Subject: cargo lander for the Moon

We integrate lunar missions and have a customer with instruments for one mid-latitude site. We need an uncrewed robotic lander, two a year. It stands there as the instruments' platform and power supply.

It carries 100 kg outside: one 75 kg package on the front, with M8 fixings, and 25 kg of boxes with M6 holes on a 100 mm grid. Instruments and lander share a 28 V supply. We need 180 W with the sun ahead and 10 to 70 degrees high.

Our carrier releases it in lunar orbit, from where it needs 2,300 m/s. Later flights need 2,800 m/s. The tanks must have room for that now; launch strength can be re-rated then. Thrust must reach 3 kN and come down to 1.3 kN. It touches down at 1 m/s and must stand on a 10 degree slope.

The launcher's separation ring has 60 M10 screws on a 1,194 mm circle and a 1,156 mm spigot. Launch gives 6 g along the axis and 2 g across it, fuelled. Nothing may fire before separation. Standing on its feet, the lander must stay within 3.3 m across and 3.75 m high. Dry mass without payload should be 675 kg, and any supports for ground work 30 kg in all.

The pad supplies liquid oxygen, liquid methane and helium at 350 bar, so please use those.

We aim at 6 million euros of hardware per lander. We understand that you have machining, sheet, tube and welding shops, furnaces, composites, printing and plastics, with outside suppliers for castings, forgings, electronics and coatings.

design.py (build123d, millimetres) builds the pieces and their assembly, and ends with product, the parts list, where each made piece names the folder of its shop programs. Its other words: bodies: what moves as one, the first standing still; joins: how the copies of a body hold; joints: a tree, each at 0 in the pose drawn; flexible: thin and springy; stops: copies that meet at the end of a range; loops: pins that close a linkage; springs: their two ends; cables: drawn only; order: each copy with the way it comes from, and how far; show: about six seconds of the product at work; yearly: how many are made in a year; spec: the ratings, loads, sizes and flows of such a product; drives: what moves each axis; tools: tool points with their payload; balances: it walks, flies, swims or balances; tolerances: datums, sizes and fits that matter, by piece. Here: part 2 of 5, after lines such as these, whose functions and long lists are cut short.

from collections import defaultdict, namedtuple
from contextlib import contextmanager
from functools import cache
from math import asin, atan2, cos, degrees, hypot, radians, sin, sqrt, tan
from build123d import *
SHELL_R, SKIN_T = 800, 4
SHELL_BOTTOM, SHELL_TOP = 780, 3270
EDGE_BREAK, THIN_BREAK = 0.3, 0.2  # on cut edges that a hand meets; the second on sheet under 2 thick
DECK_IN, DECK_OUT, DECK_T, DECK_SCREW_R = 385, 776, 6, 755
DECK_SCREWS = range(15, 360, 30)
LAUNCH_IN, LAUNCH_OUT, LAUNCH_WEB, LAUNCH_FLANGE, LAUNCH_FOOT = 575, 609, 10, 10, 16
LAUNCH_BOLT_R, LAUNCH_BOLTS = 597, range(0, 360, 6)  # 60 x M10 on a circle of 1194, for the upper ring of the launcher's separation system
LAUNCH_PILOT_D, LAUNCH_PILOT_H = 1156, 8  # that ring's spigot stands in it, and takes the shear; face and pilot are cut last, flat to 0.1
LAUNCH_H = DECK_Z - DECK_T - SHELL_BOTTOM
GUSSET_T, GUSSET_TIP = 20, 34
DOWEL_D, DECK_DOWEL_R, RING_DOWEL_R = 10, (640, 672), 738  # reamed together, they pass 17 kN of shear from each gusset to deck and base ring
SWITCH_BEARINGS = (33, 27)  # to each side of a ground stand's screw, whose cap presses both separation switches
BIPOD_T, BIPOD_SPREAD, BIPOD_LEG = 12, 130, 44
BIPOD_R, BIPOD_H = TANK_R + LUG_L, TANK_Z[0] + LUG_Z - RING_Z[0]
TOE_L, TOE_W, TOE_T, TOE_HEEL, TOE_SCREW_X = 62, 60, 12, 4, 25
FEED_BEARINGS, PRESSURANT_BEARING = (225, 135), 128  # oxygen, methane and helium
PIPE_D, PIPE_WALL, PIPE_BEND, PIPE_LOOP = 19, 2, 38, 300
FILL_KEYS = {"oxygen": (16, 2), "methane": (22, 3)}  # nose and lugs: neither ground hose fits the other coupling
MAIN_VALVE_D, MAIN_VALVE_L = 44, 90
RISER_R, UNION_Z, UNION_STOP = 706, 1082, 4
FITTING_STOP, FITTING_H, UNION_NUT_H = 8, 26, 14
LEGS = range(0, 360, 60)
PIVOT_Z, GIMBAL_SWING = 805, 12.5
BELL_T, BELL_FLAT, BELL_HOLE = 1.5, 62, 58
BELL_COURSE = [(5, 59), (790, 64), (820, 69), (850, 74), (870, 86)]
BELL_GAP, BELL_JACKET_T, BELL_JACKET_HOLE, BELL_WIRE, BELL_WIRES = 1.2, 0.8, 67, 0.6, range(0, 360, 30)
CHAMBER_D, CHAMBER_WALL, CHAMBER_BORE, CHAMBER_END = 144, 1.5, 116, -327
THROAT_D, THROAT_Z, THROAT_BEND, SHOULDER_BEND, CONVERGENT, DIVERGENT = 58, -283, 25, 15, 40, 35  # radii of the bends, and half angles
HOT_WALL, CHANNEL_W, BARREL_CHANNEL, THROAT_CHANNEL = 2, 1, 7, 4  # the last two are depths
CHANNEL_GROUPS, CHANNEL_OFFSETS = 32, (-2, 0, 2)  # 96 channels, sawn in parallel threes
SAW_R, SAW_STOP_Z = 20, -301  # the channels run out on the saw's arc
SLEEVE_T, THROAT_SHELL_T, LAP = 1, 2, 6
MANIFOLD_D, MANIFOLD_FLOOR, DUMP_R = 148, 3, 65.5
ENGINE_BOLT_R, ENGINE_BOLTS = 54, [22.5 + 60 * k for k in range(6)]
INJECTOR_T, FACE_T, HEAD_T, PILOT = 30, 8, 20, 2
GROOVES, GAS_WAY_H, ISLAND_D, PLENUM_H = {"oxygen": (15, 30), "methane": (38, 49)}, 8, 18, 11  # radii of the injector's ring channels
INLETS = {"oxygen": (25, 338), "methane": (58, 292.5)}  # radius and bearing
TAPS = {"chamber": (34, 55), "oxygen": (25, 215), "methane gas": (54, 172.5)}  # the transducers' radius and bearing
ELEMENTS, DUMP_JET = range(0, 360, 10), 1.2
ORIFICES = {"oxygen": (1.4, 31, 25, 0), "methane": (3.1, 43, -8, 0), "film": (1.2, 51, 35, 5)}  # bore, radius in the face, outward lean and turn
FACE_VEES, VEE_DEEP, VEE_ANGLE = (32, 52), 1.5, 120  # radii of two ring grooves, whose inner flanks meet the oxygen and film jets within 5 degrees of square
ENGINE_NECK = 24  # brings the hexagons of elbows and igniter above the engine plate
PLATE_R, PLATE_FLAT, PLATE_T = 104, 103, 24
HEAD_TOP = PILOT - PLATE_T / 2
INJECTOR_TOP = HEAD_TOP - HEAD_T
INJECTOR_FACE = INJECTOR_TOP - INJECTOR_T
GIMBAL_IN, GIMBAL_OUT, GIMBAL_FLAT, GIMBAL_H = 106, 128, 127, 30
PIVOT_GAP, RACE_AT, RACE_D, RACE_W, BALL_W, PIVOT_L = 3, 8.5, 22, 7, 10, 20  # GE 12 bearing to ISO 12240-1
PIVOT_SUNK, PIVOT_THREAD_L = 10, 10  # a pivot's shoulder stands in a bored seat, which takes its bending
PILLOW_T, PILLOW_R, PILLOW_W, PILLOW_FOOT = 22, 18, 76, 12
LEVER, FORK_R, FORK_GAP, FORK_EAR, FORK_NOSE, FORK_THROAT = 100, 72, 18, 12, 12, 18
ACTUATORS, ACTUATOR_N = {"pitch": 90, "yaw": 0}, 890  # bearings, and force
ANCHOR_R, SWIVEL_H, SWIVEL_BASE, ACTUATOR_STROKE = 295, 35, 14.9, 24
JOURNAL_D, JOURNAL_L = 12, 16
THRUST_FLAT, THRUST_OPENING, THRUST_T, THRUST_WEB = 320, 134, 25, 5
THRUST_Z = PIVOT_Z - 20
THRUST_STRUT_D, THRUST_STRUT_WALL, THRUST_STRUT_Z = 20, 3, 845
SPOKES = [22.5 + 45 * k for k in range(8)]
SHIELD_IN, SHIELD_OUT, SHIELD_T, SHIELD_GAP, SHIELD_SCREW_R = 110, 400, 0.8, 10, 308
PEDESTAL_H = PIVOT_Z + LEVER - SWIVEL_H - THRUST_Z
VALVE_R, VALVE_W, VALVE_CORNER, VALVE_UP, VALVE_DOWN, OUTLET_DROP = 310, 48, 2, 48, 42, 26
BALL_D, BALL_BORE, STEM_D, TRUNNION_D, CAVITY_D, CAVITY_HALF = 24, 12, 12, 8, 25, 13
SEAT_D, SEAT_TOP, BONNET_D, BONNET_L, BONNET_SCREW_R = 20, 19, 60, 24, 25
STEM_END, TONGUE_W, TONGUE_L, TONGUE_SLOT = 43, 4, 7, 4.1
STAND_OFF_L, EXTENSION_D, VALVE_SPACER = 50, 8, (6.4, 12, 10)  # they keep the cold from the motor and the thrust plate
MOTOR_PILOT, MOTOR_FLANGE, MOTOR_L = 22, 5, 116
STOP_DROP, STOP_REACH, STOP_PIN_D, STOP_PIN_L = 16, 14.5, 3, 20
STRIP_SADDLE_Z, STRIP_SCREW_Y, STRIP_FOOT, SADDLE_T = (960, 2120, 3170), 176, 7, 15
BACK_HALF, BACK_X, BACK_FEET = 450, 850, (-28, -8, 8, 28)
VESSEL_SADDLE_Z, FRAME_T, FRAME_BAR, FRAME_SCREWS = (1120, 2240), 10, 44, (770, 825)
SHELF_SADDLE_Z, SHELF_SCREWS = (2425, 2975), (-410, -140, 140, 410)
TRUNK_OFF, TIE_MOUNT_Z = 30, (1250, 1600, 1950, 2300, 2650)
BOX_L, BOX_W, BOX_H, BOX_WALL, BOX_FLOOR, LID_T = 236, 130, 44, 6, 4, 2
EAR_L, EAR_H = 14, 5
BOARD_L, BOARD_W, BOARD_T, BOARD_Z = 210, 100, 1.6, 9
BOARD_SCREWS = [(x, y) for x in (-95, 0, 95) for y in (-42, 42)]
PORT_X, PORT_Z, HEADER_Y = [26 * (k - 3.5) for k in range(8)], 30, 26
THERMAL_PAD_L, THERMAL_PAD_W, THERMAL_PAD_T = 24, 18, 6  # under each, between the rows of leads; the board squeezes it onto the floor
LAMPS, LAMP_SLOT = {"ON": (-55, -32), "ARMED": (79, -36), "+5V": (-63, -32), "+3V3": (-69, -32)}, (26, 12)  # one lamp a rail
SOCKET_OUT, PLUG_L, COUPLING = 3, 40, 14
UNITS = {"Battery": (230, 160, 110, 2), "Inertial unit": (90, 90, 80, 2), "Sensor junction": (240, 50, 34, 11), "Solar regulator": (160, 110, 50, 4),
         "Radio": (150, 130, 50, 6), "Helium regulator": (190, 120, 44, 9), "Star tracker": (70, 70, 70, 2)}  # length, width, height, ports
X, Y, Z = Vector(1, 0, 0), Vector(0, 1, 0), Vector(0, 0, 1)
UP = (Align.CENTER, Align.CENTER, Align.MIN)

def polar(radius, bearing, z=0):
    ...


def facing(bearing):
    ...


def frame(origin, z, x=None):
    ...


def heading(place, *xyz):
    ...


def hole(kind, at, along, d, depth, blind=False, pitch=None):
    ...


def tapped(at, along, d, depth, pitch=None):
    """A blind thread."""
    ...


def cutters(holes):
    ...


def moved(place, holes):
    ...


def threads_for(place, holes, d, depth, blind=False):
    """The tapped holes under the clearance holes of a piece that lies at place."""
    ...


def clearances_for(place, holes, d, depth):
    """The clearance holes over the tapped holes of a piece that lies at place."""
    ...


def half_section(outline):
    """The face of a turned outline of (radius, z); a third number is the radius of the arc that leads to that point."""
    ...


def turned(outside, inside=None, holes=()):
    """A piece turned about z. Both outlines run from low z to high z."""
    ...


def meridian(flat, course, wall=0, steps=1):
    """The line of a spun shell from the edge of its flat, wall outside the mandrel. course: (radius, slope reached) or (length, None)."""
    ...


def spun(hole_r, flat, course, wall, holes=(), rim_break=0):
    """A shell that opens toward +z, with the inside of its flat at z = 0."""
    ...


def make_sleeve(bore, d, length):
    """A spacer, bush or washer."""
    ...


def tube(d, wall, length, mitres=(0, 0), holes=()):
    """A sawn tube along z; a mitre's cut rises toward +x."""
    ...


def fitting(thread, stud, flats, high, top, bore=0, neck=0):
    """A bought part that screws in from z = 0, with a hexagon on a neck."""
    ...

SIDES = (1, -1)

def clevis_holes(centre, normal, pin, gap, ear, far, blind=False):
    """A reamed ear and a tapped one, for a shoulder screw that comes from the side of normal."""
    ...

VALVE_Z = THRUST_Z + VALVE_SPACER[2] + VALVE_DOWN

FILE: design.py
@cache
def make_pipe_union():
    stop, end = UNION_STOP / 2, FITTING_H - FITTING_STOP + UNION_STOP / 2
    with BuildPart() as union:
        Cylinder(13, 2 * end)
        for z, high in ((-end, UNION_NUT_H), (-3, 6), (end - UNION_NUT_H, UNION_NUT_H)):
            with BuildSketch(Plane.XY.offset(z)):
                RegularPolygon(15, 6, major_radius=False)
            extrude(amount=high)
        add(cutters([hole("drill", (0, 0, end), -Z, 14, 2 * end), *[hole("pocket", Z * side * end, Z * -side, PIPE_D, end - stop) for side in SIDES]]), mode=Mode.SUBTRACT)
    return union.part


MAIN_VALVE_LEAD = Vector(0, MAIN_VALVE_D / 2 + 8, 45)


@cache
def make_main_valve():
    """A spring shuts it. It stands in the tank's outlet, and takes the pipe's fitting."""
    r = MAIN_VALVE_D / 2
    with BuildPart() as valve:
        add(fitting(24, 13, 30, 14, [(r - 3, 14), (r, 17), (r, MAIN_VALVE_L - 17), (r - 3, MAIN_VALVE_L - 14)]))
        with BuildSketch(Plane.XY.offset(MAIN_VALVE_L)):
            RegularPolygon(16, 6, major_radius=False)
        extrude(amount=-14)
        with Locations(frame(MAIN_VALVE_LEAD, -Y)):
            Cylinder(5, 10, align=UP)
        add(cutters([hole("drill", (0, 0, MAIN_VALVE_L), -Z, 14, MAIN_VALVE_L + 13), hole("pocket", (0, 0, MAIN_VALVE_L), -Z, 24, 20)]), mode=Mode.SUBTRACT)
    return valve.part


RELIEF_L, VENT_VALVE_L = 68, 72
VENT_VALVE_LEAD = Vector(0, 23, 36)


@cache
def make_relief_valve():
    return fitting(24, 13, 30, 14, [(14, 14), (14, 52), (16, 52), (16, RELIEF_L - 4), (10, RELIEF_L)])


PORT_PART_L = 56


@cache
def make_port_part(d):
    """Check valve or pressure transducer."""
    return fitting(12, 11, 19, 8, [(d / 2, 8), (d / 2, PORT_PART_L - 12), (5, PORT_PART_L - 10), (5, PORT_PART_L)])


FILL_STUD = 20


@cache
def make_fill_valve(fluid):
    nose, lugs = FILL_KEYS[fluid]
    with BuildPart() as valve:
        add(fitting(16, FILL_STUD, nose + 8, 8, [(nose / 2 + 3, 8), (nose / 2 + 3, 26), (nose / 2, 28), (nose / 2, 47), (nose / 2 - 1, 48)]))
        with Locations((0, 0, 36)), PolarLocations(nose / 2, lugs):
            Cylinder(2, 6, rotation=(0, 90, 0))
    return valve.part


@cache
def make_vent_valve():
    with BuildPart() as valve:
        add(fitting(12, 11, 19, 10, [(14, 10), (17, 13), (17, VENT_VALVE_L - 14), (8, VENT_VALVE_L - 12), (8, VENT_VALVE_L)]))
        with Locations(frame(VENT_VALVE_LEAD, -Y)):
            Cylinder(4, 8, align=UP)
    return valve.part


@cache
def make_vent_outlet():
    """It blows to both sides, and so gives no thrust. On the pad a duct grips its beads, and pulls off at lift-off."""
    with BuildPart() as outlet:
        add(fitting(16, FILL_STUD, 22, 8, [(8, 8), (8, 24)]))
        with Locations((0, 0, 24)):
            Cylinder(8.5, 40, rotation=(90, 0, 0))
        with Locations(*[(0, side * 16, 24) for side in SIDES]):
            Torus(8, 1.5, rotation=(90, 0, 0))
        add(cutters([hole("pocket", (0, 0, -FILL_STUD), Z, 10, FILL_STUD + 24), hole("drill", (0, 20, 24), -Y, 11, 40)]), mode=Mode.SUBTRACT)
    return outlet.part


# ---------------------------------------------------------------- engine
# At 6.7 bar, with an area ratio of 40, it gives 3.3 kN from 0.78 kg/s of oxygen and 0.29 of methane: the ratio 2.7 that the tanks hold.
# The chamber holds 2.1 litres, a characteristic length of 0.8 m; it burns 1.02 kg/s at 95% of the ideal, for 312 s over all.
# The methane boils on its way down the barrel's deep channels, passes the throat as fast gas, and comes back inside the jacket at 250 K.
# It takes 230 kW and loses 1.1 bar; the copper stays under 630 K, and under 830 K with 40% more heat.
# Each of 36 jets of gas then breaks up a jet of oxygen, and an eighth of the gas lies along the liner as a film.
# A sixth of the methane goes down between the bell's two skins instead, and out at the lip. It keeps the inner skin under 1000 K.

BRAZE_GAP = 0.03
BORE_R, FLOOR_R = CHAMBER_BORE / 2, CHAMBER_BORE / 2 + HOT_WALL
SLEEVE_R, JACKET_R = FLOOR_R + BARREL_CHANNEL, CHAMBER_D / 2 - CHAMBER_WALL
LINER_R, LINER_LIP_R, RIB_TOP = SLEEVE_R - BRAZE_GAP, BELL_HOLE - 0.7, HOT_WALL + THROAT_CHANNEL
LINER_TOP, LINER_END, LINER_FLANGE_Z = INJECTOR_FACE + LAP, CHAMBER_END - BELL_T, CHAMBER_END + MANIFOLD_FLOOR


def throat_end(out, side):
    """Where the throat's bend meets the cone above (1) or below it (-1), out from the hot wall."""
    slope = radians(CONVERGENT if side > 0 else DIVERGENT)
    return THROAT_D / 2 + THROAT_BEND - (THROAT_BEND - out) * cos(slope), THROAT_Z + side * (THROAT_BEND - out) * sin(slope)


def cone_r(z, out):
    r, end = throat_end(out, 1 if z > THROAT_Z else -1)
    return r + abs(z - end) * tan(radians(CONVERGENT if z > THROAT_Z else DIVERGENT))


def cone_z(r, out):
    """On the upper cone."""
    start, z = throat_end(out, 1)
    return z + (r - start) / tan(radians(CONVERGENT))


def throat(out):
    return [throat_end(out, -1), (*throat_end(out, 1), THROAT_BEND - out)]


def shoulder(out):
    """The bend from the upper cone into the barrel."""
    bend, slope = SHOULDER_BEND + out, radians(CONVERGENT)
    r = BORE_R + out - bend * (1 - cos(slope))
    return [(r, cone_z(r, out)), (BORE_R + out, cone_z(r, out) + bend * sin(slope), -bend)]


SAW_STOP_R = cone_r(SAW_STOP_Z, HOT_WALL + SAW_R)


def run_out(out):
    """From the rim of the liner's flange into the lower cone."""
    bend, slope = SAW_R + HOT_WALL - out, radians(DIVERGENT)
    return [(SAW_STOP_R, SAW_STOP_Z - bend), (SAW_STOP_R - bend * cos(slope), SAW_STOP_Z - bend * sin(slope), bend)]


def backward(outline):
    return [outline[-1][:2], *[(*a[:2], *[-r for r in b[2:]]) for a, b in list(zip(outline, outline[1:]))[::-1]]]


LINER_WAIST = [*run_out(RIB_TOP), *throat(RIB_TOP), (LINER_R, cone_z(LINER_R, RIB_TOP))]
LINER_OUTSIDE = [(LINER_LIP_R, LINER_END), (LINER_LIP_R, LINER_FLANGE_Z), (SAW_STOP_R, LINER_FLANGE_Z), *LINER_WAIST, (LINER_R, LINER_TOP)]
LINER_INSIDE = [(cone_r(LINER_END, 0), LINER_END), *throat(0), *shoulder(0), (BORE_R, LINER_TOP)]
CHANNEL_FLOOR = [*run_out(HOT_WALL), *throat(HOT_WALL), *shoulder(HOT_WALL), (FLOOR_R, LINER_TOP + 1)]


@cache
def make_chamber_liner():
    """Chamber wall and throat in one. Its ribs are brazed to the sleeve and the throat shells."""
    section = half_section([*CHANNEL_FLOOR, (JACKET_R, LINER_TOP + 1), (JACKET_R, CHANNEL_FLOOR[0][1])])
    with BuildPart() as group:
        for offset in CHANNEL_OFFSETS:
            extrude(Pos(0, offset) * section, CHANNEL_W / 2, both=True)
    with BuildPart() as liner:
        revolve(half_section([*LINER_OUTSIDE, *backward(LINER_INSIDE)]), Axis.Z)
        with PolarLocations(0, CHANNEL_GROUPS):
            add(group.part, mode=Mode.SUBTRACT)
    return liner.part


SHELL_IN, SHELL_OUT = RIB_TOP + BRAZE_GAP, RIB_TOP + THROAT_SHELL_T
SHELL_TIP = cone_z(LINER_R - 1, SHELL_IN)
SLEEVE_END, SLEEVE_TOP = SHELL_TIP - LAP, INJECTOR_TOP - GAS_WAY_H
SLEEVE_L = SLEEVE_TOP - SLEEVE_END
THROAT_SHELL_INSIDE = [*run_out(SHELL_IN), *throat(SHELL_IN), (LINER_R - 1, SHELL_TIP)]
SHELL_CORNER, SHELL_FILLET = cone_r(SLEEVE_END, SHELL_OUT), 3
SHELL_BLEND = SHELL_FILLET * tan(radians(90 - CONVERGENT) / 2)
SHELL_BLEND_Z = SLEEVE_END - SHELL_BLEND * cos(radians(CONVERGENT))
THROAT_SHELL_WAIST = [*run_out(SHELL_OUT), *throat(SHELL_OUT), (cone_r(SHELL_BLEND_Z, SHELL_OUT), SHELL_BLEND_Z), (SHELL_CORNER + SHELL_BLEND, SLEEVE_END, SHELL_FILLET), (LINER_R, SLEEVE_END)]


@cache
def make_throat_shell():
    """One half, toward +y. The two close the channels round the waist."""
    with BuildPart() as shell:
        revolve(half_section([*THROAT_SHELL_WAIST, (LINER_R, SHELL_TIP), *backward(THROAT_SHELL_INSIDE)]), Axis.Z)
        split(bisect_by=Plane.ZX.offset(BRAZE_GAP))
    return shell.part


@cache
def make_liner_sleeve():
    """It closes the channels of the barrel, and parts them from the way back."""
    return make_sleeve(2 * SLEEVE_R, 2 * (SLEEVE_R + SLEEVE_T), SLEEVE_L)


JACKET_TOP = INJECTOR_TOP + LAP
JACKET_L = JACKET_TOP - LINER_FLANGE_Z


@cache
def make_chamber():
    """The jacket, which bears the pressure and the thrust."""
    return make_sleeve(2 * JACKET_R, CHAMBER_D, JACKET_L)


MANIFOLD_TOP = LINER_FLANGE_Z + LAP
MANIFOLD_OUTSIDE = [(MANIFOLD_D / 2, CHAMBER_END), (MANIFOLD_D / 2, MANIFOLD_TOP)]
MANIFOLD_INSIDE = [(LINER_LIP_R + BRAZE_GAP, CHAMBER_END), (LINER_LIP_R + BRAZE_GAP, LINER_FLANGE_Z), (CHAMBER_D / 2 + BRAZE_GAP, LINER_FLANGE_Z), (CHAMBER_D / 2 + BRAZE_GAP, MANIFOLD_TOP)]
MANIFOLD_HOLES = [hole("drill", polar(DUMP_R, b + 5, CHAMBER_END), Z, DUMP_JET, MANIFOLD_FLOOR) for b in ELEMENTS]


@cache
def make_coolant_manifold():
    """It closes the jacket and carries the bell. Its holes are choked, so that each lane of the bell gets its share."""
    return turned(MANIFOLD_OUTSIDE, MANIFOLD_INSIDE, MANIFOLD_HOLES)


@cache
def make_nozzle():
    return spun(BELL_HOLE, BELL_FLAT, BELL_COURSE, BELL_T, rim_break=THIN_BREAK)


# The outer skin leaves room for the jets at its root, and keeps its gap from where the bell's slope is 60 degrees.
BELL_OFF, ROOT_BEND, ROOT_SLOPE, GAP_SLOPE = BELL_T + BELL_GAP, 2, 85, 60
GAP_COURSE = [BELL_COURSE[0], (BELL_COURSE[1][0], GAP_SLOPE)]
GAP_START = meridian(BELL_FLAT, GAP_COURSE, BELL_OFF)[-1]
ROOT_HOLLOW = (GAP_START[1] + BELL_T - BELL_JACKET_T - ROOT_BEND * (1 - cos(radians(ROOT_SLOPE)))) / (cos(radians(GAP_SLOPE)) - cos(radians(ROOT_SLOPE)))
BELL_JACKET_COURSE = [(ROOT_BEND, ROOT_SLOPE), (-ROOT_HOLLOW, GAP_SLOPE), *[(size + BELL_OFF, slope) for size, slope in BELL_COURSE[1:]]]
BELL_JACKET_FLAT = GAP_START[0] - meridian(0, BELL_JACKET_COURSE[:2])[-1][0]


@cache
def make_nozzle_jacket():
    return spun(BELL_JACKET_HOLE, BELL_JACKET_FLAT, BELL_JACKET_COURSE, BELL_JACKET_T, rim_break=THIN_BREAK)


WIRE_OFF = BELL_T + BELL_WIRE / 2
WIRE_LINE = meridian(BELL_FLAT, [*GAP_COURSE, *BELL_COURSE[1:]], WIRE_OFF)[2:]


@cache
def make_bell_wire():
    """Tacked along the inner skin. As that grows in the heat, the wires keep it centred and the gap open."""
    with BuildPart() as wire:
        with BuildLine(Plane.XZ) as path:
            for start, end, (size, _) in zip(WIRE_LINE, WIRE_LINE[1:], BELL_COURSE[1:]):
                RadiusArc(start, end, -(size + WIRE_OFF))
        with BuildSketch(Plane(path.wire() @ 0, z_dir=path.wire() % 0)):
            Circle(BELL_WIRE / 2)
        sweep(path=path.wire())
    return wire.part


PLENUM_ROOF, GROOVE_FLOOR = LINER_TOP + PLENUM_H, INJECTOR_FACE + FACE_T
INJECTOR_OUTLINE = [(BORE_R - BRAZE_GAP - 0.5, INJECTOR_FACE), (BORE_R - BRAZE_GAP, INJECTOR_FACE + 0.5), (BORE_R - BRAZE_GAP, LINER_TOP), (FLOOR_R, LINER_TOP), (FLOOR_R, PLENUM_ROOF),
                    (LINER_R, PLENUM_ROOF), (LINER_R, INJECTOR_TOP)]
ISLAND, VEE_HALF = polar(*INLETS["methane"]), VEE_DEEP * tan(radians(VEE_ANGLE / 2))
INJECTOR_HOLES = [hole("drill", (0, 0, INJECTOR_TOP), -Z, 12, INJECTOR_T), hole("pocket", ISLAND + Z * INJECTOR_TOP, -Z, 10, INJECTOR_TOP - GROOVE_FLOOR),
                  hole("drill", polar(*TAPS["chamber"], INJECTOR_TOP), -Z, 3, INJECTOR_T)]


def orifice(bearing, d, r, lean):
    jet = polar(sin(radians(lean)), bearing, -cos(radians(lean)))
    return hole("drill", polar(r, bearing, INJECTOR_FACE), -jet, d, FACE_T / -jet.Z)


ORIFICE_HOLES = [orifice(b + turn, d, r, lean) for d, r, lean, turn in ORIFICES.values() for b in ELEMENTS]


@cache
def make_injector():
    """The liquid methane goes down through the island to the plenum over the channels; the gas comes in over the rim."""
    with BuildPart() as injector:
        add(turned(INJECTOR_OUTLINE))
        with BuildSketch(Plane.XY.offset(INJECTOR_TOP)):
            Circle(JACKET_R)
            Circle(GROOVES["methane"][0], mode=Mode.SUBTRACT)
            with Locations(ISLAND):
                Circle(ISLAND_D / 2 - 0.2, mode=Mode.SUBTRACT)
        extrude(amount=-GAS_WAY_H, mode=Mode.SUBTRACT)
        for inner, outer in GROOVES.values():
            with BuildSketch(Plane.XY.offset(INJECTOR_TOP)):
                Circle(outer)
                Circle(inner, mode=Mode.SUBTRACT)
            extrude(amount=GROOVE_FLOOR - INJECTOR_TOP, mode=Mode.SUBTRACT)
        for r in FACE_VEES:
            revolve(half_section([(r - VEE_HALF, INJECTOR_FACE), (r + VEE_HALF, INJECTOR_FACE), (r, INJECTOR_FACE + VEE_DEEP)]), Axis.Z, mode=Mode.SUBTRACT)
        add(cutters(INJECTOR_HOLES + ORIFICE_HOLES), mode=Mode.SUBTRACT)
    return injector.part


HOSE_STUD, PORT_STUD_L = 12, 11  # ports M16 x 1.5 and M12 x 1.5 to DIN 3852
HEAD_R = CHAMBER_D / 2 - 0.05
HEAD_OUTLINE = [(JACKET_R - BRAZE_GAP - 0.5, INJECTOR_TOP), (JACKET_R - BRAZE_GAP, INJECTOR_TOP + 0.5), (JACKET_R - BRAZE_GAP, JACKET_TOP), (HEAD_R, JACKET_TOP), (HEAD_R, HEAD_TOP - 0.5), (HEAD_R - 0.5, HEAD_TOP)]
HEAD_PORTS = [tapped(polar(r, b, HEAD_TOP), -Z, 16, HOSE_STUD + 1.5, 1.5) for r, b in INLETS.values()]
HEAD_TAPS = [tapped(polar(r, b, HEAD_TOP), -Z, 12, PORT_STUD_L + 0.5, 1.5) for r, b in TAPS.values()]
HEAD_THREADS = [tapped(polar(ENGINE_BOLT_R, b, HEAD_TOP), -Z, 6, 10) for b in ENGINE_BOLTS]
HEAD_HOLES = [*HEAD_THREADS, *[hole("drill", h.at, -Z, 10, HEAD_T) for h in HEAD_PORTS], *HEAD_PORTS, *HEAD_TAPS, *[hole("drill", h.at, -Z, 3, HEAD_T) for h in HEAD_TAPS],
              hole("tap", (0, 0, HEAD_TOP), -Z, 14, HEAD_T, pitch=1.25)]


@cache
def make_injector_head():
    return turned(HEAD_OUTLINE, holes=HEAD_HOLES)


TRANSDUCER_H = 70


@cache
def make_engine_transducer():
    return fitting(12, PORT_STUD_L, 17, 8, [(8, ENGINE_NECK + 8), (8, TRANSDUCER_H - 10), (4, TRANSDUCER_H - 8), (4, TRANSDUCER_H)], neck=ENGINE_NECK)


ELBOW_H, ELBOW_REACH, IGNITER_H = 70, 34, 75


@cache
def make_hose_elbow():
    with BuildPart() as elbow:
        add(fitting(16, HOSE_STUD, 19, 10, [(9, ENGINE_NECK + 10), (9, ELBOW_H - 12), (11, ELBOW_H - 12), (11, ELBOW_H + 11)], neck=ENGINE_NECK))
        with Locations(frame((0, 0, ELBOW_H), X)):
            Cylinder(10, ELBOW_REACH, align=UP)
        add(cutters([hole("pocket", (0, 0, -HOSE_STUD), Z, 10, ELBOW_H + HOSE_STUD + 6), hole("pocket", (ELBOW_REACH, 0, ELBOW_H), -X, 11, ELBOW_REACH)]), mode=Mode.SUBTRACT)
    return elbow.part


@cache
def make_igniter():
    with BuildPart() as igniter:
        add(fitting(14, 18, 19, 10, [(9, ENGINE_NECK + 10), (9, IGNITER_H - 10), (5, IGNITER_H - 8), (5, IGNITER_H)], neck=ENGINE_NECK))
        Cylinder(5.5, HEAD_TOP - INJECTOR_FACE, align=(Align.CENTER, Align.CENTER, Align.MAX))
    return igniter.part


# ---------------------------------------------------------------- gimbal

FORK_HEEL, FORK_TOE, FORK_W = FORK_R - FORK_NOSE, 99, FORK_GAP + 2 * FORK_EAR
FORK_FEET = [tapped((x, side * 13, PLATE_T / 2), Z, 6, 14) for x in (FORK_R, 91) for side in SIDES]
FORK_PIN_HOLES = clevis_holes((FORK_R, 0, LEVER), Y, 8, FORK_GAP, FORK_EAR, FORK_EAR)
FORK_SUNK, PLATE_WINDOW = 11, 26  # the heels' screws lie over the injector head
PLATE_PILOT = hole("bore", (0, 0, -PLATE_T / 2), Z, CHAMBER_D, PILOT)
PLATE_BOLTS = clearances_for(Pos(), HEAD_THREADS, 6.6, PLATE_T - PILOT)
PLATE_FORK_HOLES = [h for b in ACTUATORS.values() for h in clearances_for(facing(b), FORK_FEET, 6.6, PLATE_T)]
PLATE_SINKS = [h._replace(kind="pocket") for b in ACTUATORS.values() for h in clearances_for(facing(b) * Pos(0, 0, FORK_SUNK - PLATE_T), FORK_FEET[:2], 11, FORK_SUNK)]
PLATE_PIVOTS = [hole("bore", (0, side * PLATE_FLAT, 0), Y * -side, 12, PIVOT_SUNK) for side in SIDES]
PLATE_PIVOT_THREADS = threads_for(Pos(), PLATE_PIVOTS, 8, PIVOT_THREAD_L + 1, True)


@cache
def make_engine_plate():
    with BuildPart() as plate:
        with BuildSketch():
            Circle(PLATE_R)
            Rectangle(3 * PLATE_R, 2 * PLATE_FLAT, mode=Mode.INTERSECT)
            for r, bearing in (*INLETS.values(), *TAPS.values()):
                with Locations(polar(r, bearing)):
                    Circle(PLATE_WINDOW / 2, mode=Mode.SUBTRACT)
            Circle(INLETS["oxygen"][0], mode=Mode.SUBTRACT)
        extrude(amount=PLATE_T / 2, both=True)
        add(cutters([PLATE_PILOT, *PLATE_BOLTS, *PLATE_FORK_HOLES, *PLATE_SINKS, *PLATE_PIVOTS, *PLATE_PIVOT_THREADS]), mode=Mode.SUBTRACT)
    return plate.part


@cache
def make_fork_post():
    """The tower that an actuator pushes on."""
    with BuildPart() as post:
        with BuildSketch(Plane.XZ) as side:
            Polygon((FORK_HEEL, PLATE_T / 2), (FORK_TOE, PLATE_T / 2), (FORK_TOE, 34), (FORK_R + FORK_NOSE, LEVER - 16), (FORK_R + FORK_NOSE, LEVER + FORK_NOSE), (FORK_HEEL, LEVER + FORK_NOSE), align=None)
            fillet(side.vertices().group_by(Axis.Y)[-1], 11)
            fillet(side.vertices().sort_by_distance((FORK_R + FORK_NOSE, LEVER - 16))[0], 30)
            with Locations((FORK_R + 4, 54)):
                SlotOverall(28, 16, rotation=90, mode=Mode.SUBTRACT)
        extrude(amount=FORK_W / 2, both=True)
        with Locations((FORK_R, 0, LEVER - FORK_THROAT)):
            Box(60, FORK_GAP, 40, align=UP, mode=Mode.SUBTRACT)
        add(cutters(FORK_FEET + FORK_PIN_HOLES), mode=Mode.SUBTRACT)
    return post.part


def bearing_seat(mouth, along, thick):
    """The bore for a race, with its shoulder toward the part that the pivot screws into."""
    return [hole("bore", mouth, along, RACE_D - 0.02, thick + PIVOT_GAP - RACE_AT), hole("drill", mouth, along, 18, thick)]


GIMBAL_SEATS = [bearing_seat((0, side * GIMBAL_OUT, 0), Y * -side, GIMBAL_OUT - GIMBAL_IN) for side in SIDES]
GIMBAL_PIVOTS = [hole("bore", (side * GIMBAL_FLAT, 0, 0), X * -side, 12, PIVOT_SUNK) for side in SIDES]
GIMBAL_PIVOT_THREADS = threads_for(Pos(), GIMBAL_PIVOTS, 8, GIMBAL_FLAT - GIMBAL_IN - PIVOT_SUNK)

@cache
def make_gimbal_ring():
    with BuildPart() as ring:
        with BuildSketch():
            Circle(GIMBAL_OUT)
            Rectangle(2 * GIMBAL_FLAT, 3 * GIMBAL_OUT, mode=Mode.INTERSECT)
            Circle(GIMBAL_IN, mode=Mode.SUBTRACT)
        extrude(amount=GIMBAL_H / 2, both=True)
        add(cutters([*GIMBAL_SEATS[0], *GIMBAL_SEATS[1], *GIMBAL_PIVOTS, *GIMBAL_PIVOT_THREADS]), mode=Mode.SUBTRACT)
    return ring.part


PILLOW_DROP = PIVOT_Z - THRUST_Z
PILLOW_SEAT = bearing_seat((PILLOW_T, 0, 0), -X, PILLOW_T)
PILLOW_HOLES = [hole("drill", (PILLOW_T / 2, side * 30, PILLOW_FOOT - PILLOW_DROP), -Z, 6.6, PILLOW_FOOT) for side in SIDES]
PILLOWS = [facing(b) * Pos(GIMBAL_FLAT + PIVOT_GAP, 0, PIVOT_Z) for b in (0, 180)]


@cache
def make_pillow_block():
    with BuildPart() as block:
        with BuildSketch(Plane.YZ) as face:
            Circle(PILLOW_R)
            Rectangle(2 * PILLOW_R, PILLOW_DROP, align=(Align.CENTER, Align.MAX))
            with Locations((0, -PILLOW_DROP)):
                Rectangle(PILLOW_W, PILLOW_FOOT, align=(Align.CENTER, Align.MIN))
            fillet([v for v in face.vertices() if abs(abs(v.X) - PILLOW_R) < 0.01 and v.Y < -1], 4.5)
        extrude(amount=PILLOW_T)
        add(cutters(PILLOW_SEAT + PILLOW_HOLES), mode=Mode.SUBTRACT)
    return block.part


JOURNAL_R, JOURNAL_TOP = JOURNAL_D / 2 - 0.02, PEDESTAL_H + JOURNAL_L
PEDESTAL_OUTLINE = [(32, 0), (32, 10), (18, 10), (16, 14), (16, PEDESTAL_H - 0.5), (15.5, PEDESTAL_H), (JOURNAL_R, PEDESTAL_H), (JOURNAL_R, JOURNAL_TOP - 0.5), (JOURNAL_R - 0.5, JOURNAL_TOP)]
PEDESTAL_THREAD = tapped((0, 0, JOURNAL_TOP), -Z, 5, 10.5)
SWIVEL_WASHER = (5.3, 15, 1.2)
PEDESTAL_HOLES = [hole("drill", polar(25, b, 10), -Z, 6.6, 10) for b in (45, 135, 225, 315)]
PEDESTALS = [facing(b) * Pos(ANCHOR_R, 0, THRUST_Z) for b in ACTUATORS.values()]


@cache
def make_actuator_pedestal():
    return turned(PEDESTAL_OUTLINE, holes=[PEDESTAL_THREAD, *PEDESTAL_HOLES])


SWIVEL_BOTTOM = 1 - SWIVEL_H  # it stands on the flange of its bush
SWIVEL_BORE = hole("ream", (0, 0, SWIVEL_BOTTOM), Z, JOURNAL_D + 2, SWIVEL_BASE)
SWIVEL_PIN_HOLES = clevis_holes((0, 0, 0), Y, 8, FORK_GAP, FORK_EAR, FORK_EAR)


@cache
def make_swivel_fork():
    """The cross of an actuator's universal joint, about the point where its axes meet."""
    with BuildPart() as fork:
        with BuildSketch(Plane.XZ):
            Circle(FORK_NOSE)
            Rectangle(2 * FORK_NOSE, -SWIVEL_BOTTOM, align=(Align.CENTER, Align.MAX))
        extrude(amount=FORK_W / 2, both=True)
        with Locations((0, 0, SWIVEL_BOTTOM + SWIVEL_BASE)):
            Box(30, FORK_GAP, 40, align=UP, mode=Mode.SUBTRACT)
        add(cutters([SWIVEL_BORE, *SWIVEL_PIN_HOLES]), mode=Mode.SUBTRACT)
    return fork.part


@cache
def make_swivel_bush():
    return turned([(10, 0), (10, 1), (JOURNAL_D / 2 + 1, 1), (JOURNAL_D / 2 + 1, 15)], [(JOURNAL_D / 2 + 0.01, 0), (JOURNAL_D / 2 + 0.01, 15)])


ACTUATOR_L = ANCHOR_R - FORK_R
ROD_AT, ROD_END_AT, CASE_AT, CASE_END, ACTUATOR_PORT, ACTUATOR_PORT_OUT = 26, 120, 54, ACTUATOR_L - 20, 170, 42


@cache
def make_actuator_case():
    """Along z from the centre of the rod end, with the tail pin along y and the connector toward +y."""
    with BuildPart() as case:
        add(turned([(12, CASE_AT), (15, CASE_AT + 3), (15, 112), (25, 112), (25, 122), (22, 122), (22, CASE_END - 3), (19, CASE_END)]))
        with BuildSketch(Plane.XZ):
            SlotArc(Edge.make_line((0, CASE_END - 2), (0, ACTUATOR_L)), 20)
        extrude(amount=FORK_GAP / 2 - 0.1, both=True)
        with Locations(frame((0, 0, ACTUATOR_PORT), Y)):
            Cylinder(7, ACTUATOR_PORT_OUT, align=UP)
        add(cutters([hole("pocket", (0, 0, CASE_AT), Z, 16.06, ROD_END_AT + ACTUATOR_STROKE - CASE_AT), hole("drill", (0, 9, ACTUATOR_L), -Y, 8.02, 18)]), mode=Mode.SUBTRACT)
    return case.part


@cache
def make_actuator_rod():
    return turned([(7.5, ROD_AT), (8, ROD_AT + 0.5), (8, ROD_END_AT)], holes=[tapped((0, 0, ROD_AT), Z, 8, 18)])


# ---------------------------------------------------------------- throttle valves

VALVE_HALF = VALVE_W / 2
BONNET_SEAL, BONNET_SEAL_FREE = (CAVITY_D, CAVITY_D + 5, 2), 2.35
STEM_SEAL = (STEM_D - 0.04, 16, 4)
TRUNNION_BUSH = (TRUNNION_D, 10, 8)
SEAT_SPRING, SEAT_SEAL, THRUST_WASHER = (14, 19.5, 2), (16, SEAT_D, 4), (12.1, 20, 1)
SEAT_STEP = SEAT_TOP - SEAT_SEAL[2] - 0.5
SEAT_WASHER = (BALL_BORE + 0.1, SEAT_D - 0.2, 1)  # it spreads the spring's force over the seat, and keeps the lip seal in
RETAINER_Z, RETAINER_H, RETAINER_NOSE = SEAT_TOP + SEAT_WASHER[2] + SEAT_SPRING[2], 11, 4
INLET_DEPTH = VALVE_UP - RETAINER_Z
VALVE_CAVITY = [hole("pocket", (VALVE_HALF, 0, 0), -X, BONNET_SEAL[1], BONNET_SEAL[2]), hole("bore", (VALVE_HALF - BONNET_SEAL[2], 0, 0), -X, CAVITY_D, VALVE_HALF - BONNET_SEAL[2] + CAVITY_HALF),
                hole("bore", (-CAVITY_HALF, 0, 0), -X, *TRUNNION_BUSH[1:])]
VALVE_INLET = [hole("pocket", (0, 0, VALVE_UP), -Z, 22.5, INLET_DEPTH), hole("tap", (0, 0, VALVE_UP), -Z, 24, INLET_DEPTH - 3.5, pitch=1.5), hole("bore", (0, 0, RETAINER_Z), -Z, SEAT_D, RETAINER_Z - 6),
               hole("drill", (0, 0, 0), -Z, BALL_BORE, OUTLET_DROP + 4, True)]
VALVE_OUTLET = [hole("drill", (0, VALVE_HALF, -OUTLET_DROP), -Y, 11, VALVE_HALF - 2, True), tapped((0, VALVE_HALF, -OUTLET_DROP), -Y, 16, HOSE_STUD + 1.5, 1.5)]
VALVE_FEET = [tapped((x, y, -VALVE_DOWN), Z, 6, 12) for x in (-17, 17) for y in (-17, 17)]
STEM = frame((0, 0, 0), X, Y)  # the pieces on the stem's axis lie along their own z
BONNET_HOLES = [hole("drill", polar(BONNET_SCREW_R, b, VALVE_HALF + BONNET_L), -Z, 4.5, BONNET_L) for b in (45, 135, 225, 315)]
VALVE_BONNET_THREADS = threads_for(STEM, BONNET_HOLES, 4, 13, True)
VALVES = [facing(b) * Pos(VALVE_R, 0, VALVE_Z) for b in FEED_BEARINGS]


@cache
def make_valve_body():
    with BuildPart() as body:
        with BuildSketch(Plane.XY.offset(-VALVE_DOWN)):
            RectangleRounded(VALVE_W, VALVE_W, VALVE_CORNER)
        extrude(amount=VALVE_DOWN + VALVE_UP)
        add(cutters([*VALVE_CAVITY, *VALVE_INLET, *VALVE_OUTLET, *VALVE_FEET, *VALVE_BONNET_THREADS]), mode=Mode.SUBTRACT)
    return body.part


BALL_COLLAR_R, BALL_COLLAR_Z = 7, CAVITY_HALF - 0.1
BALL_NECK_Z = sqrt((BALL_D / 2) ** 2 - BALL_COLLAR_R ** 2)
TRUNNION_R, STEM_R = TRUNNION_D / 2 - 0.02, STEM_D / 2 - 0.02
BALL_OUTLINE = [(TRUNNION_R - 0.5, -19), (TRUNNION_R, -18.5), (TRUNNION_R, -BALL_COLLAR_Z), (BALL_COLLAR_R, -BALL_COLLAR_Z), (BALL_COLLAR_R, -BALL_NECK_Z), (BALL_D / 2, 0, -BALL_D / 2),
                (BALL_COLLAR_R, BALL_NECK_Z, -BALL_D / 2), (BALL_COLLAR_R, BALL_COLLAR_Z - THRUST_WASHER[2]), (STEM_R, BALL_COLLAR_Z - THRUST_WASHER[2]),
                (STEM_R, STEM_END - 1), (STEM_R - 0.5, STEM_END)]
BALL_PORT = hole("drill", (BALL_D / 2, 0, 0), -X, BALL_BORE, BALL_D)


@cache
def make_valve_ball():
    with BuildPart() as ball:
        add(turned(BALL_OUTLINE, holes=[BALL_PORT]))
        with Locations((0, 0, STEM_END - TONGUE_L)):
            Box(2 * STEM_D, TONGUE_SLOT, TONGUE_L, align=UP, mode=Mode.SUBTRACT)  # the tongue of the extension drives it here
    return ball.part


SEAT_CONE = asin(7.5 / (BALL_D / 2))  # it touches the ball on a circle of 15


def seat_z(r):
    return (BALL_D / 2 - r * sin(SEAT_CONE)) / cos(SEAT_CONE)


SEAT_OUTSIDE = [(SEAT_D / 2 - 0.02, seat_z(9)), (SEAT_D / 2 - 0.02, SEAT_STEP), (SEAT_SEAL[0] / 2, SEAT_STEP), (SEAT_SEAL[0] / 2, SEAT_TOP)]
SEAT_INSIDE = [(9, seat_z(9)), (BALL_BORE / 2, seat_z(BALL_BORE / 2)), (BALL_BORE / 2, SEAT_TOP)]


@cache
def make_valve_seat():
    """A lip seal on its step shuts the way round its outside."""
    return turned(SEAT_OUTSIDE, SEAT_INSIDE)


RETAINER_TOP = RETAINER_Z + RETAINER_H
RETAINER_OUTSIDE = [(11, RETAINER_Z), (11, RETAINER_Z + RETAINER_NOSE), (12, RETAINER_Z + RETAINER_NOSE + 1), (12, RETAINER_TOP)]
RETAINER_HOLES = [hole("drill", (side * 8.5, 0, RETAINER_TOP), -Z, 2.5, 4, True) for side in SIDES]


@cache
def make_seat_retainer():
    """A pin spanner screws it onto the floor of the inlet. That sets the seat spring, whatever fitting follows."""
    return turned(RETAINER_OUTSIDE, [(BALL_BORE / 2, RETAINER_Z), (BALL_BORE / 2, RETAINER_TOP)], RETAINER_HOLES)


BONNET_END, BONNET_SPIGOT = VALVE_HALF + BONNET_L, CAVITY_D / 2 - 0.025
BONNET_OUTSIDE = [(BONNET_SPIGOT - 0.5, CAVITY_HALF), (BONNET_SPIGOT, CAVITY_HALF + 0.5), (BONNET_SPIGOT, VALVE_HALF), (BONNET_D / 2, VALVE_HALF), (BONNET_D / 2, BONNET_END - 0.5), (BONNET_D / 2 - 0.5, BONNET_END)]
BONNET_INSIDE = [(STEM_SEAL[1] / 2, CAVITY_HALF), (STEM_SEAL[1] / 2, CAVITY_HALF + STEM_SEAL[2]), (STEM_D / 2, CAVITY_HALF + STEM_SEAL[2]), (STEM_D / 2, BONNET_END - 3), (MOTOR_PILOT / 2, BONNET_END - 3), (MOTOR_PILOT / 2, BONNET_END)]


@cache
def make_valve_bonnet():
    """Bronze, since the stem runs in it."""
    return turned(BONNET_OUTSIDE, BONNET_INSIDE, BONNET_HOLES)


@cache
def make_bonnet_seal():
    """A U that opens toward the pressure; its lips stand wider than the groove is deep."""
    inner, outer, high, lip = BONNET_SEAL[0] / 2, BONNET_SEAL[1] / 2, BONNET_SEAL[2], 0.5
    flare = (BONNET_SEAL_FREE - high) / 2
    return turned([(inner, -flare), (outer - 1, 0), (outer, 0), (outer, high), (outer - 1, high), (inner, high + flare)],
                  [(inner, lip - flare), (outer - 1, lip), (outer - 1, high - lip), (inner, high + flare - lip)])


MOTOR_AT = BONNET_END + STAND_OFF_L
PILOT_R, STAND_OFF_BORE = MOTOR_PILOT / 2 - 0.03, STEM_D + 1
STAND_OFF_OUTSIDE = [(PILOT_R - 0.5, BONNET_END - 2.5), (PILOT_R, BONNET_END - 2), (PILOT_R, BONNET_END), (BONNET_D / 2, BONNET_END), (BONNET_D / 2, MOTOR_AT - 0.5), (BONNET_D / 2 - 0.5, MOTOR_AT)]
STAND_OFF_INSIDE = [(STAND_OFF_BORE / 2, BONNET_END - 2.5), (STAND_OFF_BORE / 2, MOTOR_AT - 3), (MOTOR_PILOT / 2, MOTOR_AT - 3), (MOTOR_PILOT / 2, MOTOR_AT)]
STAND_OFF_HOLES = [hole("drill", h.at + Z * STAND_OFF_L, -Z, 5, STAND_OFF_L) for h in BONNET_HOLES]
STOP_SHUT, STOP_Z, STOP_DEPTH = 45, MOTOR_AT - STOP_DROP, STOP_DROP + STOP_PIN_D  # the stop pin's bearing with the ball shut
STOP_WALLS, STOP_CORNER = (-STOP_PIN_D / 2, STOP_REACH + 3), 3.5


@cache
def make_motor_stand_off():
    """It passes 9 W of cold with its screws and the stem, against the motor's 15 W heater. The walls of its pocket stop the ball, shut and open."""
    with BuildPart() as stand_off:
        add(turned(STAND_OFF_OUTSIDE, STAND_OFF_INSIDE, STAND_OFF_HOLES))
        with BuildSketch(Plane.XY.offset(MOTOR_AT).rotated((0, 0, STOP_SHUT))):
            with Locations((sum(STOP_WALLS) / 2, sum(STOP_WALLS) / 2)):
                RectangleRounded(STOP_WALLS[1] - STOP_WALLS[0], STOP_WALLS[1] - STOP_WALLS[0], STOP_CORNER)
        extrude(amount=-STOP_DEPTH, mode=Mode.SUBTRACT)
    return stand_off.part


EXTENSION_FROM, EXTENSION_TO = STEM_END - TONGUE_L + 0.5, STEM_END + STAND_OFF_L
EXTENSION_OUTLINE = [(EXTENSION_D / 2, EXTENSION_FROM), (EXTENSION_D / 2, STOP_Z - 8), (STEM_D / 2, STOP_Z - 6), (STEM_D / 2, EXTENSION_TO - 0.5), (STEM_D / 2 - 0.5, EXTENSION_TO)]
STOP_PIN_HOLE = hole("drill", polar(STEM_D / 2, STOP_SHUT, STOP_Z), polar(-1, STOP_SHUT), STOP_PIN_D, STEM_D)


@cache
def make_stem_extension():
    """A tongue for the ball's slot, and a slot for the motor's tongue."""
    with BuildPart() as extension:
        add(turned(EXTENSION_OUTLINE, holes=[STOP_PIN_HOLE]))
        with Locations(*[(0, side * (TONGUE_W + STEM_D) / 2, EXTENSION_FROM) for side in SIDES]):
            Box(2 * STEM_D, STEM_D, TONGUE_L, align=UP, mode=Mode.SUBTRACT)
        with Locations((0, 0, EXTENSION_TO - TONGUE_L)):
            Box(2 * STEM_D, TONGUE_SLOT, TONGUE_L, align=UP, mode=Mode.SUBTRACT)
    return extension.part


@cache
def make_throttle_motor():
    with BuildPart() as motor:  # the band round its gearbox is the heater
        add(turned([(PILOT_R, -2.5), (PILOT_R, 0), (18, 0), (18, 14), (19.5, 14), (19.5, 40), (18, 40), (18, 44), (17.6, 44), (17.6, 100), (16, 100), (16, MOTOR_L)]))
        with BuildSketch():
            RectangleRounded(VALVE_W, VALVE_W, 6)
            with PolarLocations(BONNET_SCREW_R, 4, 45):
                Circle(2.25, mode=Mode.SUBTRACT)
        extrude(amount=MOTOR_FLANGE)
        Cylinder(4.03, 30, mode=Mode.SUBTRACT)
    return motor.part


@cache
def make_throttle_shaft():
    with BuildPart() as shaft:
        with Locations((0, 0, -4.5)):
            Cylinder(4, 19.4, align=UP)
        with BuildSketch(Plane.XY.offset(-4.5)):
            Circle(4)
            Rectangle(10, TONGUE_W, mode=Mode.INTERSECT)
        extrude(amount=-TONGUE_L)
    return shaft.part


HOSE_END_L = 34


@cache
def make_hose_end():
    return fitting(16, HOSE_STUD, 22, 8, [(10, 8), (10, HOSE_END_L)], 11)


# ---------------------------------------------------------------- thrust frame

THRUST_BOTTOM = THRUST_Z - THRUST_T
SHIELD_THREADS = [tapped(polar(SHIELD_SCREW_R, b, THRUST_BOTTOM), Z, 5, 11) for b in SPOKES]
THRUST_VALVE_HOLES = [h for valve in VALVES for h in clearances_for(Pos(0, 0, -VALVE_SPACER[2]) * valve, VALVE_FEET, 6.6, THRUST_T)]
THRUST_THREADS = [h for places, holes in ((PILLOWS, PILLOW_HOLES), (PEDESTALS, PEDESTAL_HOLES)) for at in places for h in threads_for(at, holes, 6, THRUST_T)]


@cache
def make_thrust_plate():
    with BuildPart() as plate:
        with BuildSketch(Plane.XY.offset(THRUST_BOTTOM)):
            RegularPolygon(THRUST_FLAT, 8, major_radius=False)
            Circle(THRUST_OPENING, mode=Mode.SUBTRACT)
        extrude(amount=THRUST_T)
        with BuildSketch() as pocket:
            Polygon((160, -32), (292, -87), (292, 87), (160, 32), align=None)
            fillet(pocket.vertices(), 14)
        for bearing in SPOKES:
            extrude(facing(bearing) * Pos(0, 0, THRUST_Z) * pocket.sketch, THRUST_WEB - THRUST_T, mode=Mode.SUBTRACT)
        add(cutters(SHIELD_THREADS + THRUST_VALVE_HOLES + THRUST_THREADS), mode=Mode.SUBTRACT)
    return plate.part


SPOKE_START = Vector(THRUST_FLAT, 0, THRUST_Z - THRUST_T / 2)
SPOKE_RUN = Vector(sqrt(LAUNCH_IN ** 2 - (THRUST_STRUT_D / 2) ** 2), 0, THRUST_STRUT_Z) - SPOKE_START
SPOKE_SLOPE = degrees(atan2(SPOKE_RUN.Z, SPOKE_RUN.X))


@cache
def make_thrust_strut():
    return tube(THRUST_STRUT_D, THRUST_STRUT_WALL, SPOKE_RUN.length, (SPOKE_SLOPE, SPOKE_SLOPE), [VENT])


VENT = hole("drill", (-THRUST_STRUT_D / 2, 0, 60), X, 3, THRUST_STRUT_WALL + 1)
SHIELD_HOLES = [hole("drill", polar(SHIELD_SCREW_R, b), Z, 5.5, SHIELD_T) for b in SPOKES[:4]]


@cache
def make_heat_shield():
    """One half."""
    with BuildPart() as shield:
        with BuildSketch():
            Circle(SHIELD_OUT)
            Circle(SHIELD_IN, mode=Mode.SUBTRACT)
            split(bisect_by=Plane.ZX.offset(0.5))
        extrude(amount=SHIELD_T)
        add(cutters(SHIELD_HOLES), mode=Mode.SUBTRACT)
    return shield.part


LAUNCH_CHANNEL = [(LAUNCH_OUT, LAUNCH_FOOT), (LAUNCH_IN + LAUNCH_WEB, LAUNCH_FOOT), (LAUNCH_IN + LAUNCH_WEB, LAUNCH_H - LAUNCH_FLANGE), (LAUNCH_OUT, LAUNCH_H - LAUNCH_FLANGE),
                  (LAUNCH_OUT, LAUNCH_H), (LAUNCH_IN, LAUNCH_H)]
LAUNCH_SECTION = [*LAUNCH_CHANNEL, (LAUNCH_IN, LAUNCH_PILOT_H), (LAUNCH_PILOT_D / 2, LAUNCH_PILOT_H), (LAUNCH_PILOT_D / 2, 0), (LAUNCH_OUT, 0)]
LAUNCH_DECK_THREADS = [hole("tap", polar(LAUNCH_BOLT_R, b, LAUNCH_H), -Z, 8, LAUNCH_FLANGE) for b in DECK_SCREWS]
LAUNCH_HOLES = [*LAUNCH_DECK_THREADS, *[hole("tap", polar(LAUNCH_BOLT_R, b), Z, 10, LAUNCH_FOOT) for b in LAUNCH_BOLTS],
                *[hole("tap", polar(LAUNCH_BOLT_R, b), Z, 12, LAUNCH_FOOT, pitch=1) for b in SWITCH_BEARINGS]]


@cache
def make_launch_ring():
    with BuildPart() as ring:
        revolve(half_section(LAUNCH_SECTION), Axis.Z)
        add(cutters(LAUNCH_HOLES), mode=Mode.SUBTRACT)
    return ring.part


GUSSET_TURN, GUSSET_SCREW_R = degrees(atan2(BIPOD_SPREAD, BIPOD_R + TOE_SCREW_X)), hypot(BIPOD_SPREAD, BIPOD_R + TOE_SCREW_X)
GUSSETS = [facing(b + side * GUSSET_TURN) * frame((0, GUSSET_T / 2, SHELL_BOTTOM), -Y, X) for b in LEGS for side in SIDES]
GUSSET_THREAD = tapped((GUSSET_SCREW_R, LAUNCH_H, GUSSET_T / 2), -Y, 10, 23)
DOWEL_SEATS = [hole("ream", (r, LAUNCH_H, GUSSET_T / 2), -Y, DOWEL_D, 16, True) for r in (*DECK_DOWEL_R, RING_DOWEL_R)]
GUSSET_HOLES = [GUSSET_THREAD, *DOWEL_SEATS]


def dowel_holes(seats_below, z, depth):
    """In line with the gussets' seats, from the height z down."""
    return [hole("ream", (h.at.X, h.at.Y, z), -Z, DOWEL_D, depth) for at in GUSSETS for h in moved(at, seats_below)]


@cache
def make_gusset():
    """Welded into the launch ring, it carries the base ring and takes the screw of a bipod's toe. Drawn outward along x and upward along y."""
    web, lip, low, high = LAUNCH_IN + LAUNCH_WEB, LAUNCH_OUT + 0.3, LAUNCH_FOOT + 0.3, LAUNCH_H - LAUNCH_FLANGE - 0.3
    with BuildPart() as gusset:
        with BuildSketch():
            Polygon((web, low), (lip, low), (lip, 4), (lip + 15, 4), (DECK_OUT, LAUNCH_H - GUSSET_TIP), (DECK_OUT, LAUNCH_H), (lip, LAUNCH_H), (lip, high), (web, high), align=None)
        extrude(amount=GUSSET_T)
        add(cutters(GUSSET_HOLES), mode=Mode.SUBTRACT)
    return gusset.part


SWITCH_L = 36


@cache
def make_separation_switch():
    """Its plunger is pressed in, by a ground stand or the launcher."""
    return turned([(2.5, 0), (2.5, 1), (6, 1), (6, SWITCH_L - 6), (3.5, SWITCH_L)])


# ---------------------------------------------------------------- electronics

def mounting_holes(length, width):
    return [hole("drill", (sx * (length + EAR_L) / 2, sy * (width / 2 - 12), EAR_H), -Z, 5.5, EAR_H) for sx in SIDES for sy in SIDES]


BOX_FEET = mounting_holes(BOX_L, BOX_W)
LID_HOLES = [hole("drill", (x, side * (BOX_W - BOX_WALL) / 2, LID_T), -Z, 3.4, LID_T) for x in (-104, 0, 104) for side in SIDES]
BOX_LID_THREADS = threads_for(Pos(0, 0, BOX_H), LID_HOLES, 3, 7.5, True)
BOX_BOARD_THREADS = [hole("tap", (x, y, BOARD_Z), -Z, 3, BOARD_Z) for x, y in BOARD_SCREWS]
BOX_PORTS = [hole("tap", (x, BOX_W / 2, PORT_Z), -Y, 16, BOX_WALL, pitch=1.5) for x in PORT_X]


@cache
def make_housing():
    with BuildPart() as housing:
        with BuildSketch():
            RectangleRounded(BOX_L + 2 * EAR_L, BOX_W, 5)
        extrude(amount=EAR_H)
        with BuildSketch():
            RectangleRounded(BOX_L, BOX_W, 5)
        extrude(amount=BOX_H)
        with BuildSketch(Plane.XY.offset(BOX_FLOOR)):
            RectangleRounded(BOX_L - 2 * BOX_WALL, BOX_W - 2 * BOX_WALL, 8.5)
        extrude(amount=BOX_H, mode=Mode.SUBTRACT)
        with Locations(*BOARD_SCREWS):
            Cylinder(4, BOARD_Z, align=UP)
        add(cutters(BOX_FEET + BOX_LID_THREADS + BOX_BOARD_THREADS + BOX_PORTS), mode=Mode.SUBTRACT)
    return housing.part


@cache
def make_housing_lid():
    with BuildPart() as lid:
        with BuildSketch():
            RectangleRounded(BOX_L, BOX_W + 2, 5)
            with Locations(*LAMPS.values()):
                SlotOverall(*LAMP_SLOT, mode=Mode.SUBTRACT)  # they show the lamps, and vent the housing during launch
        extrude(amount=LID_T)
        add(cutters(LID_HOLES), mode=Mode.SUBTRACT)
    return lid.part


@cache
def make_board():
    with BuildPart() as board:
        with BuildSketch():
            Rectangle(BOARD_L, BOARD_W)
            with Locations(*BOARD_SCREWS):
                Circle(1.6, mode=Mode.SUBTRACT)
        extrude(amount=BOARD_T)
    return board.part


@cache
def make_thermal_pad():
    """As it lies squeezed. In vacuum it is the bridge's way to the housing."""
    with BuildPart() as pad:
        with BuildSketch():
            Rectangle(THERMAL_PAD_L, THERMAL_PAD_W)
        extrude(amount=BOARD_Z - BOX_FLOOR)
    return pad.part


SOCKET_STUD = 8


@cache
def make_socket():
    """Contacts and keys are left out of sockets and plugs"""
    return fitting(16, SOCKET_STUD, 19, SOCKET_OUT, [(COUPLING / 2, SOCKET_OUT), (COUPLING / 2, SOCKET_OUT + 10)])


@cache
def make_plug():
    return turned([(9, 0), (9, 13), (7, 13), (7, 28), (4.5, PLUG_L)], [(COUPLING / 2, 0), (COUPLING / 2, 10), (0, 10), (0, PLUG_L)])


@cache
def make_socket_cap():
    return turned([(9, 0), (9, 12), (8, 13)], [(COUPLING / 2, 0), (COUPLING / 2, 10), (0, 10), (0, 13)])


UMBILICAL_STUD, UMBILICAL_L = 11, 32


@cache
def make_umbilical_socket():
    """It has no latch: the launcher's half stands in its funnel, and stays behind at separation."""
    with BuildPart() as socket:
        add(fitting(16, UMBILICAL_STUD, 22, 5, [(10, 5), (10, UMBILICAL_L - 8), (14, UMBILICAL_L)]))
        revolve(half_section([(0, 12), (8, 12), (8, UMBILICAL_L - 8), (12.5, UMBILICAL_L), (0, UMBILICAL_L)]), Axis.Z, mode=Mode.SUBTRACT)
    return socket.part


@cache
def make_grommet(hole_d, wall):
    r = hole_d / 2
    return turned([(r - 0.5, -wall - 3), (r + 0.5, -wall - 0.5), (r + 0.5, -wall), (r, -wall), (r, 0), (r + 1.5, 0), (r + 1.5, 1), (r + 0.5, 2)], [(4.25, -wall - 3), (4.25, 2)])


@cache
def make_tie_mount():
    """The harness runs through its eye, along x."""
    with BuildPart() as mount:
        add(turned([(2.5, -SKIN_T), (2.5, 0), (6, 0), (6, 2), (3, 5), (2.5, TRUNK_OFF - 5)]))
        with BuildSketch(Plane.YZ), Locations((0, TRUNK_OFF)):
            Circle(6.5)
            Circle(3.75, mode=Mode.SUBTRACT)
        extrude(amount=3, both=True)
    return mount.part


NUB_L = 16


def unit_ports(name):
    """Where the leads of a bought unit leave it, toward +y."""
    length, width, height, ports = UNITS[name]
    return [Vector(20 * (k - (ports - 1) / 2), width / 2 + NUB_L, min(height / 2, PORT_Z)) for k in range(ports)]


def unit_feet(name):
    return mounting_holes(*UNITS[name][:2])


REGULATOR_PORTS = [hole("pocket", (side * 26, -40, UNITS["Helium regulator"][2]), -Z, 12, 14) for side in SIDES]  # on its high-pressure side


@cache
def make_unit(name):
    length, width, height, ports = UNITS[name]
    with BuildPart() as unit:
        with BuildSketch():
            RectangleRounded(length + 2 * EAR_L, width, 4)
        extrude(amount=EAR_H)
        with BuildSketch():
            RectangleRounded(length, width, 4)
        extrude(amount=height)
        chamfer(unit.edges().group_by(Axis.Z)[-1], 2)
        with Locations(*[frame(port, -Y) for port in unit_ports(name)]):
            Cylinder(6.5, NUB_L, align=UP)
        if name == "Star tracker":  # its sun shade
            revolve(half_section([(22, height), (24, height), (46, height + 90), (44, height + 90)]), Axis.Z)
        if name == "Helium regulator":  # the spring domes of its two stages, and its filter
            with Locations(*[(x, 0, height) for x in (-52, 0, 52)]):
                Cone(22, 16, 46, align=UP)
            add(cutters(REGULATOR_PORTS), mode=Mode.SUBTRACT)
        if name == "Radio":  # cooling ribs
            with Locations((0, 0, height)), GridLocations(16, 0, 8, 1):
                Box(3, width - 16, 10, align=UP)
        add(cutters(unit_feet(name)), mode=Mode.SUBTRACT)
    return unit.part


INSTRUMENT_HOLE, INSTRUMENT_H = 52, 60
INSTRUMENT_FEET = [hole("drill", polar(35, b, EAR_H), -Z, 5.5, EAR_H) for b in (0, 120, 240)]


@cache
def make_instrument(lens):
    """A camera or laser rangefinder, which looks along -z through the plate under its flange."""
    return turned([(25, -40), (25, 0), (42, 0), (42, EAR_H), (28, EAR_H), (28, INSTRUMENT_H - 12), (12, INSTRUMENT_H - 12), (12, INSTRUMENT_H)],
                  [(lens / 2, -40), (lens / 2, -28), (0, -28), (0, INSTRUMENT_H)], INSTRUMENT_FEET)


def instrument_holes(place, thick):
    return [hole("drill", place.position, heading(place, -Z), INSTRUMENT_HOLE, thick), *threads_for(place, INSTRUMENT_FEET, 5, thick)]


# ---------------------------------------------------------------- helium vessel and bottles, equipment shelf

def on_skin(bearing, z, d=6, depth=14):
    """A thread that meets the shell, for a screw from inside."""
    return tapped(polar(SHELL_R, bearing, z), polar(1, bearing), d, depth)


BACK_SADDLE_FEET = [on_skin(b, SADDLE_T / 2) for b in BACK_FEET]
BACK_SADDLE_FRONT = [tapped((BACK_X, y, SADDLE_T / 2), -X, 6, 13) for y in SHELF_SCREWS]
BACK_SADDLE_ENDS = [tapped((x, side * BACK_HALF, SADDLE_T / 2), Y * -side, 8, 18) for side in SIDES for x in FRAME_SCREWS]


@cache
def make_back_saddle():
    with BuildPart() as saddle:
        with BuildSketch() as plan:
            Rectangle(BACK_X, 2 * BACK_HALF, align=(Align.MIN, Align.CENTER))
            Circle(SHELL_R, mode=Mode.SUBTRACT)
            for side in SIDES:
                Polygon(*[(x, side * y) for x, y in ((828, 200), (828, 385), (812, 412), (752, 412), (760, 355), (812, 200))[::side]], align=None, mode=Mode.SUBTRACT)
        extrude(amount=SADDLE_T)
        add(cutters(BACK_SADDLE_FEET + BACK_SADDLE_FRONT + BACK_SADDLE_ENDS), mode=Mode.SUBTRACT)
    return saddle.part
